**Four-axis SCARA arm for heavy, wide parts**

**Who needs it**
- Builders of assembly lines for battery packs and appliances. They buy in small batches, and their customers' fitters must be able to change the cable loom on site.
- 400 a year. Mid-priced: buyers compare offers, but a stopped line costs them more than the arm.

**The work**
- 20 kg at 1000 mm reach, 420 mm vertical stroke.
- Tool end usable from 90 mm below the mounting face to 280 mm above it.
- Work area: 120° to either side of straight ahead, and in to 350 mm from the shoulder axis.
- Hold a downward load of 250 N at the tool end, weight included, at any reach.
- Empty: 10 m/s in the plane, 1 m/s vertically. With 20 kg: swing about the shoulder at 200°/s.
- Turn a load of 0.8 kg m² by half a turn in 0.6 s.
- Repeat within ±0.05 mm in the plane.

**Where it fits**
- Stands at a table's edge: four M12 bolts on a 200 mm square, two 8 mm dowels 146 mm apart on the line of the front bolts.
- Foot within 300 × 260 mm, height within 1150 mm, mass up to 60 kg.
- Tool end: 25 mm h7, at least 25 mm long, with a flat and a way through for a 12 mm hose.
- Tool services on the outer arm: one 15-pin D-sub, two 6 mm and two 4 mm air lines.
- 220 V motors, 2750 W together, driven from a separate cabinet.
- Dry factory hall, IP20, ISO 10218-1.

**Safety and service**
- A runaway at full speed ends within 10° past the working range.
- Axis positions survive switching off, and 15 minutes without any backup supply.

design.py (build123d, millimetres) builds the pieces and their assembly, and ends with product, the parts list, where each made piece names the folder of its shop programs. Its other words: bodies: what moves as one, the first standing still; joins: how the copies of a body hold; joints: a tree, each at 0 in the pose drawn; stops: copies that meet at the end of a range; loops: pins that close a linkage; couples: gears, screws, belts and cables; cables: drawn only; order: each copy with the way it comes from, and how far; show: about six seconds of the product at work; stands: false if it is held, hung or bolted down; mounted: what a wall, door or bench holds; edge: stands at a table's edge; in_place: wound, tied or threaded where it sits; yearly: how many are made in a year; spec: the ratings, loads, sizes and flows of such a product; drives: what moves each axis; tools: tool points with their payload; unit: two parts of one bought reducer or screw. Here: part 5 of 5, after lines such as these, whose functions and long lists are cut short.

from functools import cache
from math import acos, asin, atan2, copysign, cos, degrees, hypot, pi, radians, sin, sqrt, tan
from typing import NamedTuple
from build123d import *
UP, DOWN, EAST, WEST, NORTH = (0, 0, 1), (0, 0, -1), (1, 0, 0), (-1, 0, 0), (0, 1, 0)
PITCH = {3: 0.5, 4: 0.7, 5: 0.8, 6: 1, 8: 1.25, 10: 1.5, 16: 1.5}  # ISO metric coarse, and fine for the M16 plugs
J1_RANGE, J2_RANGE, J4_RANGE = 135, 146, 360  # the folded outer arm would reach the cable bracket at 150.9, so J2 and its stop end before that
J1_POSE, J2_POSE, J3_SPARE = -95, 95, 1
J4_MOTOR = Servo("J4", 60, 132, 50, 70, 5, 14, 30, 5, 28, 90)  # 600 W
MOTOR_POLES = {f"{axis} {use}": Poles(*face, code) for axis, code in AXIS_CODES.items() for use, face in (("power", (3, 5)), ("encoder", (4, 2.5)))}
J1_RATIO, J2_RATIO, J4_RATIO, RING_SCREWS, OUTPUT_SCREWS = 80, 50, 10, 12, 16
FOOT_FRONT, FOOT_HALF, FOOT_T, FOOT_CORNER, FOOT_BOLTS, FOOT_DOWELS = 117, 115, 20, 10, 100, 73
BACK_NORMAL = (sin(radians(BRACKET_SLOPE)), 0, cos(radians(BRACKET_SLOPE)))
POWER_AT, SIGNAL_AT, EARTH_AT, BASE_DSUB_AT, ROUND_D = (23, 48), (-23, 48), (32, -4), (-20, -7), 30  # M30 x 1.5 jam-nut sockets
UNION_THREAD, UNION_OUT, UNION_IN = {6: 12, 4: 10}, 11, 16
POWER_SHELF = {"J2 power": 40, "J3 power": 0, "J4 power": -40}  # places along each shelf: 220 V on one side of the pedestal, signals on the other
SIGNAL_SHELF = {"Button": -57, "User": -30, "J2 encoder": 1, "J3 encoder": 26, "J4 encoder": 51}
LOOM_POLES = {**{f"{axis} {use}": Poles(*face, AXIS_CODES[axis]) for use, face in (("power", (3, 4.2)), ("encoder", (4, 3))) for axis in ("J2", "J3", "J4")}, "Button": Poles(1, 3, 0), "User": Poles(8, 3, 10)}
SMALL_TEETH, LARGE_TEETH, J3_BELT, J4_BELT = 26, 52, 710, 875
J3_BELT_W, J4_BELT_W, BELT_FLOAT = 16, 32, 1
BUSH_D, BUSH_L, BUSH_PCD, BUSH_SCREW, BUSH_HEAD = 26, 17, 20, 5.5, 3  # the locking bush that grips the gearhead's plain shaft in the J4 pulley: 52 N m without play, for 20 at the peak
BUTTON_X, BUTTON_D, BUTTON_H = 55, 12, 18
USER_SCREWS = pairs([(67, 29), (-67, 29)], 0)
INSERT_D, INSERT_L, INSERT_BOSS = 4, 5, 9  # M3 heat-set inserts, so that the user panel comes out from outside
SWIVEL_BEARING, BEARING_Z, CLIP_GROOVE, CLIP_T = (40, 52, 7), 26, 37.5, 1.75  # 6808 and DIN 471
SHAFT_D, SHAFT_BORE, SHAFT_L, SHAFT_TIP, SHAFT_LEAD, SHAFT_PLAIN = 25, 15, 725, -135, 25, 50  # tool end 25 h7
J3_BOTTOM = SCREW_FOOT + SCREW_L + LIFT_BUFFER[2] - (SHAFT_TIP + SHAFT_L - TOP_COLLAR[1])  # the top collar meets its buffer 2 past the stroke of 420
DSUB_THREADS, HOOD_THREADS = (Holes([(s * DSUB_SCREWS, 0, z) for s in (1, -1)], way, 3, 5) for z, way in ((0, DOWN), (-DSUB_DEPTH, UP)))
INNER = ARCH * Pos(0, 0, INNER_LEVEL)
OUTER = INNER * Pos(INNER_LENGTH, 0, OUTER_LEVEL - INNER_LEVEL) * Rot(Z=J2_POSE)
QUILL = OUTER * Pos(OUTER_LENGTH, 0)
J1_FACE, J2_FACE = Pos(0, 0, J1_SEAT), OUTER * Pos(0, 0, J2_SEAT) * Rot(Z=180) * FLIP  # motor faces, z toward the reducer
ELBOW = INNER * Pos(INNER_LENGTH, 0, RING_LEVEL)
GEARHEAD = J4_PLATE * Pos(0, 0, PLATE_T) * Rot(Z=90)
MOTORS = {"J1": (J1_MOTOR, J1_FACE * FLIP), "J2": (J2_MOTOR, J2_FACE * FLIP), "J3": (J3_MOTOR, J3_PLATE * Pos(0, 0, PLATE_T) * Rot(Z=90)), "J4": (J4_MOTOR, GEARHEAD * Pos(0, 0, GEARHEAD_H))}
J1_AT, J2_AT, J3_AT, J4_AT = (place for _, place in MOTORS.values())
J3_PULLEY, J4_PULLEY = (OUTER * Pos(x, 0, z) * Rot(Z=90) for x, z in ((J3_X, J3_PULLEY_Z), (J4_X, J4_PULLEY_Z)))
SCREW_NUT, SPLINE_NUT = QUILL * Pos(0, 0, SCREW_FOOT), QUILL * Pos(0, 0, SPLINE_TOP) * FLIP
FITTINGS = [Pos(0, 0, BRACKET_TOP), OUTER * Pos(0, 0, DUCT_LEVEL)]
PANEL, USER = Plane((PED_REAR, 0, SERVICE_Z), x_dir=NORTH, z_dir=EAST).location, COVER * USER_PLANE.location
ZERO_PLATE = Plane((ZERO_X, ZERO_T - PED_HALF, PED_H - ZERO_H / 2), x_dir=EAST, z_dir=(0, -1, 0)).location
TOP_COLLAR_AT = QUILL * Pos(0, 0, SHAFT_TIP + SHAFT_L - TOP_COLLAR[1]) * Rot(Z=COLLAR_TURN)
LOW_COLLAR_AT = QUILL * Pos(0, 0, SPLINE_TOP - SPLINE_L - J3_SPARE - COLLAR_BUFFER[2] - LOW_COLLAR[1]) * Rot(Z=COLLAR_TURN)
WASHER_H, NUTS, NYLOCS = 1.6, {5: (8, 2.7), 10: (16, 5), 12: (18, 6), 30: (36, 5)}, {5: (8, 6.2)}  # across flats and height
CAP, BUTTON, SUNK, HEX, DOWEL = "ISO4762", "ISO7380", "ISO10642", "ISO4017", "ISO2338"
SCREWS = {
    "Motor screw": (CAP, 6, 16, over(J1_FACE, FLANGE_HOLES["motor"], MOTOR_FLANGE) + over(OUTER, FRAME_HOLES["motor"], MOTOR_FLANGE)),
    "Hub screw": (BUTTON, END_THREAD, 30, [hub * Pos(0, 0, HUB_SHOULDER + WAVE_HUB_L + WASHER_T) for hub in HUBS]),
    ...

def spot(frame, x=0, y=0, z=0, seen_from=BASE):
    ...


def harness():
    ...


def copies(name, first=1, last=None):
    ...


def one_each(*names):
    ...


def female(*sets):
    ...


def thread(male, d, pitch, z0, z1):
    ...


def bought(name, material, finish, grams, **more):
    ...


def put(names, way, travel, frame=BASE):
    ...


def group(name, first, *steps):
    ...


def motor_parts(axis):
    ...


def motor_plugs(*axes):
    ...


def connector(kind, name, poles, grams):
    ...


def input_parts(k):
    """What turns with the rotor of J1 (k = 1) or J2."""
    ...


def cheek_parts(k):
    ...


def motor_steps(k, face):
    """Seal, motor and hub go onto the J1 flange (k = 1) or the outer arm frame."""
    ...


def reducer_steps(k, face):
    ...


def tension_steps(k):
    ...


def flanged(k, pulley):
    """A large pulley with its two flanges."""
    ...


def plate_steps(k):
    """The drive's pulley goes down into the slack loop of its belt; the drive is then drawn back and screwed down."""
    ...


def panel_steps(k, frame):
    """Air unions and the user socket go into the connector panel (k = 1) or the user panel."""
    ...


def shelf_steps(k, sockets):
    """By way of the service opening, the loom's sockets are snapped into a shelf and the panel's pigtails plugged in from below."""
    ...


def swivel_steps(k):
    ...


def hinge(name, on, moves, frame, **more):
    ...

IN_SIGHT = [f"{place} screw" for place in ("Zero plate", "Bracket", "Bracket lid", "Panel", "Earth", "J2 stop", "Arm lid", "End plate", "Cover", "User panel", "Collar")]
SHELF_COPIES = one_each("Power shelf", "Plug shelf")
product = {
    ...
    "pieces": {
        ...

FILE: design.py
        "Gearhead pulley": bought(f"steel timing pulley {SMALL_TEETH} AT5 for {J4_BELT_W} belt, zero-backlash grooves, two flanges, bored {BUSH_D} H8 for a locking bush", "steel", "blackened steel", 220),
        "Locking bush": bought(f"keyless locking bush {J4_MOTOR.shaft} x {BUSH_D} x {BUSH_L}, self-centring, with its clamp screws, 52 N m", "steel", "steel", 55),
        "Pulley washer": bought("large washer ISO 7094 M5", "steel", "zinc steel", 4),
        "Retaining ring": bought("two-turn spiral retaining ring 25x1.2 for a DIN 471 groove", "spring steel", "blackened steel", 2, flexible=True),
        **{f"{name} loom socket": connector("snap-in panel socket with crimp contacts", name, poles, 2 + poles.columns) for name, poles in LOOM_POLES.items()},
        **{f"{name} loom plug": connector("cable plug with latch", name, poles, 1 + poles.columns) for name, poles in LOOM_POLES.items()},
        "User plug": bought("D-sub 15 plug with side-entry hood", "plastic", "grey plastic", 22),
        "Button plug": bought("keyed cable plug, 2 poles, 24 V 2 A", "PA6", "light grey plastic", 1),
        **{f"{name} plug": connector("servo motor plug with latch", name, poles, 12 if "power" in name else 8) for name, poles in MOTOR_POLES.items()},
        "Power socket": bought("round jam-nut socket M30, 24 poles, 250 V 13 A, 22 A peak", "aluminium", "dark grey paint", 70, threads=thread(True, ROUND_D, 1.5, 0, -10)),
        "Encoder socket": bought("round jam-nut socket M30, 19 poles, shielded", "aluminium", "dark grey paint", 65, threads=thread(True, ROUND_D, 1.5, 0, -10)),
        "Socket nut": bought("jam nut M30x1.5", "brass", "chrome", 16, threads=thread(False, ROUND_D, 1.5, 0, NUTS[ROUND_D][1])),
        "User socket": bought("D-sub 15 feed-through socket with clinch nuts", "plastic", "grey plastic", 15, threads=female(DSUB_THREADS, HOOD_THREADS)),
        "Screw lock": bought("D-sub screw lock, M3 shank", "brass", "chrome", 1, threads=thread(True, 3, PITCH[3], 0, -6)),
        **{f"Union {tube}": bought(f"push-in bulkhead union for {tube} mm air tube", "brass", "chrome", 2 * tube + 3, threads=thread(True, UNION_THREAD[tube], 1, 0, -11)) for tube in (6, 4)},
        **{f"Union nut {tube}": {"bought": f"ISO4035 M{UNION_THREAD[tube]}x1"} for tube in (6, 4)},
        "Brake button": bought("push button 12 mm, 24 V 2 A, momentary", "plastic", "light grey plastic", 8, threads=thread(True, BUTTON_D, 1, 0, -12)),
        "Button nut": {"bought": f"ISO4035 M{BUTTON_D}x1"},
        "Earth lug": bought("ring terminal M5", "copper", "brass", 2),
        "Earth nut": {"bought": "ISO7040 M5"},
        "Earth stud": {"bought": "STUD M5x12"},
        "Bracket tie": bought("cable tie 4 wide with screw mount", "PA6", "black plastic", 2),
        "Support tie": bought("cable tie 4 wide", "PA6", "black plastic", 1, flexible=True),
        "Lock nut": {"bought": "ISO4035 M5"},
        "Insert": {"bought": f"INSERT M3x{INSERT_L}"},
        "Clinch nut": {"bought": "CLINCH M4"},
        "Plate washer": {"bought": "ISO7089 M6"},
        "Swivel inner ring": bought("ball bearing 6808-2RS", "steel", "steel", 13),
        "Swivel outer ring": bought("ball bearing 6808-2RS", "steel", "steel", 20),
        "Circlip": bought("circlip DIN 471 40x1.75", "spring steel", "blackened steel", 6, flexible=True),
        "Conduit": bought("corrugated polyamide conduit 48 x 56 with cuffs", "PA6", "black plastic", 240),  # it bends, but is drawn as a stiff arch
        **{name: {"bought": f"{kind} {'' if kind == DOWEL else 'M'}{d}x{length}", **({"finish": "zinc steel"} if name in IN_SIGHT else {})} for name, (kind, d, length, _) in SCREWS.items()},
    },
    "bodies": {
        "base": ["Pedestal-1"],
        "J1 input": input_parts(1),
        "inner arm": [*one_each("Inner arm", "Clamp ring", "J1 circular spline", "J1 face O-ring", "J1 striker", "Elbow ring", "Elbow clamp ring", "J2 circular spline", "J2 face O-ring"), "End plate-1", "End plate-2", "Arm lid-1", "Arm lid-2", "Dowel 6-4", *copies("Dowel 16", 3),
                      *[copy for name in ("Filler plug", "Striker screw", "J1 output screw", "J2 stop screw", "Arm lid screw", "End plate screw", "Elbow ring screw", "J2 output screw") for copy in copies(name)]],
        "J2 input": input_parts(2),
        "outer arm": [*one_each("Outer arm frame", "J2 stator", "J2 encoder", "J2 flexspline", "J2 crossed rollers", "J2 back O-ring", "J3 motor plate", "J3 stator", "J3 brake", "J3 encoder", "J4 motor plate", "Gearhead case",
                                "J4 stator", "J4 brake", "J4 encoder", "J3 belt", "J4 belt", "Nut bridge", "Screw nut bearing", "Wrist housing", "Spline nut bearing", "Duct ring", "Cover", "Guard ring", "User panel", "Brake button", "Button nut",
                                "Button plug", "User plug", "Loom saddle"),
                      "Support tie-1", "Earth stud-1", "Earth screw-2", "Earth nut-2", "Earth lug-2", "Earth lug-3", "Shaft seal-2", "User socket-2", "Conduit fitting-2", "Swivel inner ring-2", "Circlip-2", *copies("Motor screw", 5), *motor_plugs("J2", "J3", "J4"),
                      *[copy for name in ("Screw lock", "Union 6", "Union 4", "Union nut 6", "Union nut 4") for copy in copies(name, 3)],
                      *[copy for name in ("J2 ring screw", "Wrist screw", "Wrist ear screw", "Spline ring screw", "Screw ring screw", "Bridge screw", "Plate screw", "Plate washer", "Tension screw", "Lock nut", "J3 motor screw", "Gearhead screw",
                                          "J4 motor screw", "Support leg", "Leg screw", "Duct ring screw", "Cover screw", "User panel screw", "User plug screw", "Insert", "Saddle screw", "J2 buffer", "Dowel 5") for copy in copies(name)]],
        "conduit": ["Conduit-1", "Conduit swivel-1", "Conduit swivel-2", "Swivel outer ring-1", "Swivel outer ring-2"],
        "J3 input": one_each("J3 rotor", "Key 5", "Drive pulley", "Pulley washer", "Pulley screw"),
        "screw nut": ["Screw nut-1", "Lift pulley-1", "Lift buffer-1", *cheek_parts(1), *copies("Nut pulley screw", 1, 6)],
        "J4 input": ["J4 rotor-1", "Key 5-2", "Gearhead sun-1"],
        "J4 pulley": one_each("Gearhead carrier", "Gearhead pulley", "Locking bush"),
        "spline nut": ["Spline nut-1", "Nut pulley-1", *cheek_parts(2), *copies("Nut pulley screw", 7)],
        "shaft": [*one_each("Shaft", "Top collar", "Retaining ring", "Lower collar", "Collar buffer"), *copies("Collar screw")],
    },
    # Cap screws are class 12.9 and set in threadlocker, except at earth lugs and on plastics.
    "joins": [
        *[[dowel, piece, "press"] for dowel, piece in zip(copies("Dowel 6") + copies("Dowel 5"), one_each("Pedestal", "Pedestal", "Pedestal", "Elbow ring", "Wrist housing", "Outer arm frame", "Outer arm frame"))],
        *[[plug, socket, "press"] for plug, socket in zip(motor_plugs(*MOTORS), one_each("J1 stator", "J1 encoder", "J2 stator", "J2 encoder", "J3 brake", "J3 encoder", "J4 brake", "J4 encoder"))],  # they also latch
        *[[dowel, piece, "press"] for dowel, piece in zip(copies("Dowel 16"), one_each("Pedestal", "Pedestal", "Inner arm", "Inner arm"))],
        *[[part, f"Crush block-{k}", "glue"] for k in (1, 2) for part in (f"Buffer-{k}", "Stop block-1")], *[[buffer, "Outer arm frame-1", "glue"] for buffer in copies("J2 buffer")],
        ["Lift buffer-1", "Screw nut-1", "glue"], ["Collar buffer-1", "Lower collar-1", "glue"], ["Retaining ring-1", "Shaft-1", "snap"],
        *[[nut, SHELF_COPIES[k // 2], "press"] for k, nut in enumerate(copies("Clinch nut"))],
        *[[f"{name} loom socket-1", shelf, "snap"] for shelf, sockets in zip(SHELF_COPIES, (POWER_SHELF, SIGNAL_SHELF)) for name in sockets],
        *[[f"{name} loom plug-1", f"{name} loom socket-1", "press"] for name in LOOM_POLES], ["User plug-1", "User socket-2", "press"], ["Button plug-1", "Brake button-1", "press"],
        ["Earth stud-1", "User panel-1", "press"],  # its clinching head is left out
        *[[insert, "Cover-1" if k < len(USER_SCREWS) else "Loom saddle-1", "press"] for k, insert in enumerate(copies("Insert"))], ["Support tie-1", "Loom saddle-1", "tie"],
        ["Shaft seal-1", "J1 flange-1", "press"], ["Shaft seal-2", "Outer arm frame-1", "press"],  # their rubber is 0.3 over its seat as sold
        *[[part, f"Conduit swivel-{k}", join] for k in (1, 2) for part, join in (("Conduit-1", "snap"), (f"Swivel outer ring-{k}", "glue"))],  # retaining compound
        *[[f"Circlip-{k}", f"Conduit fitting-{k}", "snap"] for k in (1, 2)],
        ["Guard ring-1", "Cover-1", "snap"], ["Top collar-1", "Shaft-1", "clamp"], ["Lower collar-1", "Shaft-1", "clamp"],
        ["Locking bush-1", "Gearhead carrier-1", "clamp"], ["Locking bush-1", "Gearhead pulley-1", "clamp"],
    ],
    "joints": [
        hinge("J1", "base", "inner arm", INNER, range=[-J1_RANGE - J1_POSE, J1_RANGE - J1_POSE]),  # the striker meets a buffer just past each end
        hinge("J2", "inner arm", "outer arm", ELBOW, range=[-J2_RANGE - J2_POSE, J2_RANGE - J2_POSE]),  # a buffer in the keel's root meets a stop screw just past each end
        hinge("J4", "outer arm", "spline nut", SPLINE_NUT, range=[-J4_RANGE, J4_RANGE]),
        {"name": "J3", "type": "slide", "on": "spline nut", "moves": "shaft", "at": spot(SPLINE_NUT), "axis": UP, "range": [J3_BOTTOM, J3_SPARE]},  # from stop to stop, with the stroke between
        hinge("J1 rotor", "base", "J1 input", J1_AT),
        hinge("J2 rotor", "outer arm", "J2 input", J2_AT),
        hinge("screw nut", "outer arm", "screw nut", SCREW_NUT),
        hinge("J3 rotor", "outer arm", "J3 input", J3_AT),
        hinge("J4 pulley", "outer arm", "J4 pulley", GEARHEAD),
        hinge("J4 rotor", "outer arm", "J4 input", J4_AT),
        hinge("swivel", "base", "conduit", FITTINGS[0] * Pos(0, 0, BEARING_Z)),
    ],
    "loops": [{"between": ["conduit", "outer arm"], "at": spot(FITTINGS[1], z=BEARING_Z), "axis": UP}],
    "stops": [{"joint": "J3", "at": J3_SPARE, "between": ["Collar buffer-1", "Spline nut-1"]}, {"joint": "J3", "at": J3_BOTTOM, "between": ["Top collar-1", "Lift buffer-1"]}],

    "couples": [
        {"follows": "J1 rotor", "drive": "J1", "ratio": J1_RATIO + 1, "between": ["J1 wave generator-1", "J1 circular spline-1"], "unit": True},
        {"follows": "J2 rotor", "drive": "J2", "ratio": -J2_RATIO - 1, "between": ["J2 wave generator-1", "J2 circular spline-1"], "unit": True},
        {"follows": "screw nut", "drive": "J3", "ratio": -360 / SHAFT_LEAD, "between": ["Screw nut-1", "Shaft-1"], "unit": True},  # it also turns with J4, so that a roll doesn't lift
        {"follows": "J3 rotor", "drive": "screw nut", "between": ["Drive pulley-1", "Lift pulley-1"], "belt": "J3 belt-1"},
        {"follows": "J4 pulley", "drive": "J4", "between": ["Gearhead pulley-1", "Nut pulley-1"], "belt": "J4 belt-1"},
        {"follows": "J4 rotor", "drive": "J4 pulley", "ratio": J4_RATIO, "between": ["Gearhead sun-1", "Gearhead carrier-1"], "unit": True},
    ],
    # Speeds are each axis's own top speed; that of J1 keeps its reducer's input within 4800 rpm. The controller scales every move to the declared payload by its model of the arm:
    # with 20 kg J1 stays below 220 degrees a second, where the cabinet's monitor cuts its torque (with the elbow square, J2's peak would allow 235),
    # and at full reach the lift starts at 0.8 g, within the J1 bearing's 580 N m.
    # No load is given more energy than the empty arm has in a runaway, 315 J about J1 (at the motor's 370 degrees a second) and 90 J about J2, which the stops take.
    "drives": [
        {"joint": "J1", "by": ["J1 stator-1", "J1 rotor-1"], "rated": 153, "peak": 395, "speed": 355},  # J1 and J2 are limited to their reducers' ratings
        {"joint": "J2", "by": ["J2 stator-1", "J2 rotor-1"], "rated": 51, "peak": 127, "speed": 595},
        {"joint": "J3", "by": ["J3 stator-1", "J3 rotor-1"], "rated": 520, "peak": 1500, "speed": 1110, "brake": True, "with": "J4"},
        {"joint": "J4", "by": ["J4 stator-1", "J4 rotor-1"], "rated": 30, "peak": 40, "speed": 1385, "brake": True},  # peak limited for the belt
    ],
    "tools": [{"on": "Shaft-1", "at": spot(QUILL, z=SHAFT_TIP), "payload_kg": 20}],
    # Supply: the cabinet (200 to 240 V AC, left out) holds the four drives; its two-channel stop circuit brakes them under power (category 1),
    #   then removes their torque and the brakes' 24 V; on a loss of power the drives of J1 to J3 short their windings.
    #   Its safety-rated monitor cuts the torque of J1 above 220 degrees a second, unless the shaft carries neither tool nor load.
    #   The J4 drive has no such dynamic brake: its motor runs free against the spring brake, whose 40 N m at the tool are no more than the drive's peak.
    # Motor rails, 220 V three-phase from one drive each, through the power socket and a 6.5 mm lead each to the motor's plug (J2 to J4 by way of a plug shelf):
    #   J1 7 A (limited to 15), J2 4.8 A (7), J3 2.8 A (9), J4 4.2 A (5); each drive trips on overcurrent, behind the cabinet's fuses.
    # Brake rail, 24 V DC 0.3 A each from the outputs of the J3 and J4 drives, on a pair in their motor leads.
    # Brake button, 24 V DC 10 mA to a cabinet input, by the 3.5 mm lead through the encoder socket.
    # Encoder rail, 5 V DC 0.15 A each from the drives, with the data pair, through the encoder socket and a 5.5 mm lead each.
    #   The encoders keep their count without it, and need no backup.
    # Earth: power socket to the stud on the connector panel, and from there to the lugs on the outer arm frame and the user panel; also a core in each motor lead.
    # User lines: 15 cores of 1 A between the two D-subs, and four air tubes between the unions.
    "cables": harness(),
    "order": [
        {"put": ["Pedestal-1"]},
        *[group(f"shelf {k}", SHELF_COPIES[k - 1], put(copies("Clinch nut", 2 * k - 1, 2 * k), UP, 5)) for k in (1, 2)],
        group("sole", "Sole plate-1", put("@shelf 1", UP, 10), put("@shelf 2", UP, 10), put(copies("Shelf screw"), DOWN, 15)), put("@sole", DOWN, 120), put(copies("Sole screw"), DOWN, 15),
        put("Dowel 6-1", UP, 70), put(copies("Dowel 6", 2, 3), EAST, 20), put("Zero plate-1", UP, 10, ZERO_PLATE), put(copies("Zero plate screw"), UP, 15, ZERO_PLATE),
        group("J1 drive", "J1 flange-1", *motor_steps(1, J1_FACE)), put("@J1 drive", UP, 220), put(copies("J1 flange screw"), UP, 80), *reducer_steps(1, J1_FACE),
        put(copies("Dowel 16", 1, 2), UP, 30), group("stop", "Stop block-1", put(copies("Crush block"), UP, 15), put(copies("Buffer"), UP, 15)), put("@stop", UP, 30), put(copies("Stop block screw"), UP, 30),
        group("inner arm", "Inner arm-1", put(["J1 face O-ring-1", *copies("Dowel 16", 3)], DOWN, 30), put("J1 striker-1", DOWN, 20), put(copies("Striker screw"), DOWN, 30), put(copies("J2 stop screw"), UP, 20)),
        put("@inner arm", UP, 30),
        put(["Clamp ring-1", "Filler plug-1"], UP, 100), put(copies("J1 output screw"), UP, 110), put("Arm lid-1", UP, 10), put(copies("Arm lid screw", 1, 4), UP, 15),
        put("End plate-1", WEST, 10, INNER), put(copies("End plate screw", 1, 4), WEST, 15, INNER), put("End plate-2", EAST, 10, INNER), put(copies("End plate screw", 5), EAST, 15, INNER),
        group("outer arm", "Outer arm frame-1", put(copies("Dowel 5", 2), UP, 20), put(copies("J2 buffer"), DOWN, 20), *motor_steps(2, J2_FACE), *reducer_steps(2, J2_FACE),
              group("elbow ring", "Elbow ring-1", put("J2 face O-ring-1", UP, 10), put("Dowel 6-4", DOWN, 20)), put("@elbow ring", DOWN, 30), put(copies("J2 output screw") + ["Filler plug-2"], DOWN, 30)),
        put("@outer arm", UP, 40), put("Elbow clamp ring-1", DOWN, 100), put(copies("Elbow ring screw"), DOWN, 110), put("Arm lid-2", DOWN, 10), put(copies("Arm lid screw", 5), DOWN, 15),
        group("wrist", "Wrist housing-1", put("Dowel 5-1", UP, 20), put(["Spline nut-1", "Spline nut bearing-1"], UP, 110), put(copies("Spline ring screw"), UP, 45)),
        put("@wrist", DOWN, 50), put(copies("Wrist screw") + copies("Wrist ear screw"), UP, 100),
        flanged(2, "Nut pulley-1"), put("@flanged pulley 2", UP, 100), put(copies("Nut pulley screw", 7), UP, 100),
        # Both belts are endless, so each is round its nut's pulley before the shaft goes through and the bridge is screwed down.
        {"put": ["J4 belt-1"], "in_place": "wound"},
        group("J4 drive", "J4 motor plate-1", put(one_each("Gearhead case", "Gearhead carrier", "Gearhead sun"), UP, 45), put(copies("Gearhead screw"), DOWN, 40),
              group("J4 motor", motor_parts("J4"), put("Key 5-2", EAST, 10, J4_AT)), put("@J4 motor", UP, 40), put(copies("J4 motor screw"), UP, 140),
              put("Gearhead pulley-1", DOWN, 45), put("Locking bush-1", DOWN, 40), *tension_steps(2)),
        *plate_steps(2),
        group("lift", "Nut bridge-1", put(one_each("Screw nut", "Screw nut bearing", "Shaft"), UP, 260), put(copies("Screw ring screw"), UP, 60), put("Lift buffer-1", UP, 470),
              flanged(1, "Lift pulley-1"), put("@flanged pulley 1", DOWN, 240), put(copies("Nut pulley screw", 1, 6), DOWN, 60), {"put": ["J3 belt-1"], "in_place": "wound"}),
        put("@lift", UP, 240), put(copies("Bridge screw"), UP, 40),
        group("J3 drive", "J3 motor plate-1", put(motor_parts("J3"), UP, 40), put(copies("J3 motor screw"), UP, 130),
              put("Key 5-1", EAST, 40, J3_PULLEY), put("Drive pulley-1", DOWN, 45), put("Pulley washer-1", DOWN, 15), put("Pulley screw-1", DOWN, 25), *tension_steps(1)),
        *plate_steps(1),
        group("lower stop", "Lower collar-1", put("Collar buffer-1", UP, 5)), put("@lower stop", DOWN, 50), put("Collar screw-2", NORTH, 30, LOW_COLLAR_AT),
        group("support", "Duct ring-1", put(copies("Support leg"), DOWN, 10), put(copies("Duct ring screw"), DOWN, 15),
              group("saddle", "Loom saddle-1", put(copies("Insert", 5), NORTH, 10, OUTER)), put("@saddle", (0, -1, 0), 20, OUTER), put(copies("Saddle screw"), NORTH, 15, OUTER)),
        put("@support", UP, 140), put(copies("Leg screw"), UP, 40),
        put("Cable bracket-1", EAST, 260), put(copies("Bracket screw"), EAST, 40), *swivel_steps(1), *swivel_steps(2),
        # The loom's arm end has its plugs on and passes no fitting. Its other end is bare crimp contacts in a pulling sleeve, which goes up through duct ring, fitting and cover,
        # over the conduit and down the bracket; the contacts are clicked into their sockets at the service opening, and the loom is tested in place.
        put(motor_plugs("J3", "J4"), NORTH, 10, OUTER), put("Earth lug-2", UP, 130), put("Earth screw-2", UP, 130), {"put": ["Support tie-1"], "in_place": "tied"},
        group("cover", "Cover-1", put("Guard ring-1", UP, 15), put(copies("Insert", 1, 4), UP, 10, USER), put("Brake button-1", UP, 30), put("Button nut-1", DOWN, 30), put("Button plug-1", DOWN, 10)),
        put("@cover", UP, 520), put(copies("Cover screw"), UP, 190),
        group("user panel", "User panel-1", put("Earth stud-1", UP, 15, USER), put("Earth lug-3", DOWN, 15, USER), put("Earth nut-2", DOWN, 15, USER), *panel_steps(2, USER), put("User plug-1", DOWN, 10, USER), put(copies("User plug screw"), DOWN, 40, USER)),
        put("@user panel", UP, 60, USER), put(copies("User panel screw"), UP, 12, USER),
        put("Top collar-1", UP, 20), put("Retaining ring-1", UP, 10), put("Collar screw-1", NORTH, 30, TOP_COLLAR_AT),  # the collar is pushed down to free the groove, and drawn up over the ring
        put("Conduit-1", UP, 20), put("Bracket tie-1", EAST, 65), put("Tie screw-1", EAST, 65), *shelf_steps(1, POWER_SHELF), *shelf_steps(2, SIGNAL_SHELF),
        group("connector panel", "Connector panel-1", put(["Power socket-1", "Encoder socket-1"], EAST, 30), put(copies("Socket nut"), WEST, 25), *panel_steps(1, PANEL),
              put("Earth lug-1", WEST, 10), put("Earth lug-4", WEST, 10), put("Earth screw-1", WEST, 20), put("Earth nut-1", EAST, 15)),
        put("@connector panel", EAST, 35), put(copies("Panel screw"), EAST, 15),
        put("Bracket lid-1", (1, 0, 1), 15), put(copies("Bracket lid screw", 1, 4), EAST, 15), put(copies("Bracket lid screw", 5), BACK_NORMAL, 15),
    ],
    "show": [
        {"move": {"J3": -260}, "seconds": 0.7}, {"move": {"J3": 0}, "seconds": 0.6},
        {"move": {"J1": 150, "J2": -170, "J4": 200}, "seconds": 1.7},
        {"move": {"J3": -280}, "seconds": 0.7}, {"move": {"J3": 0}, "seconds": 0.6},
        {"move": {"J1": 0, "J2": 0, "J4": 0}, "seconds": 1.7},
    ],
    "stands": False,
    "mounted": ["Pedestal-1"],  # by four M12 bolts and two dowels of the user's
    "edge": [0, 1, FOOT_HALF + 20],
    "spec": {"grams": 50000, "volts": 220, "watts": 2750, "ip": 20,
             "loads": [{"on": "Shaft-1", "newtons": 250, "way": DOWN, "at": spot(QUILL, z=SHAFT_TIP)}]},
}
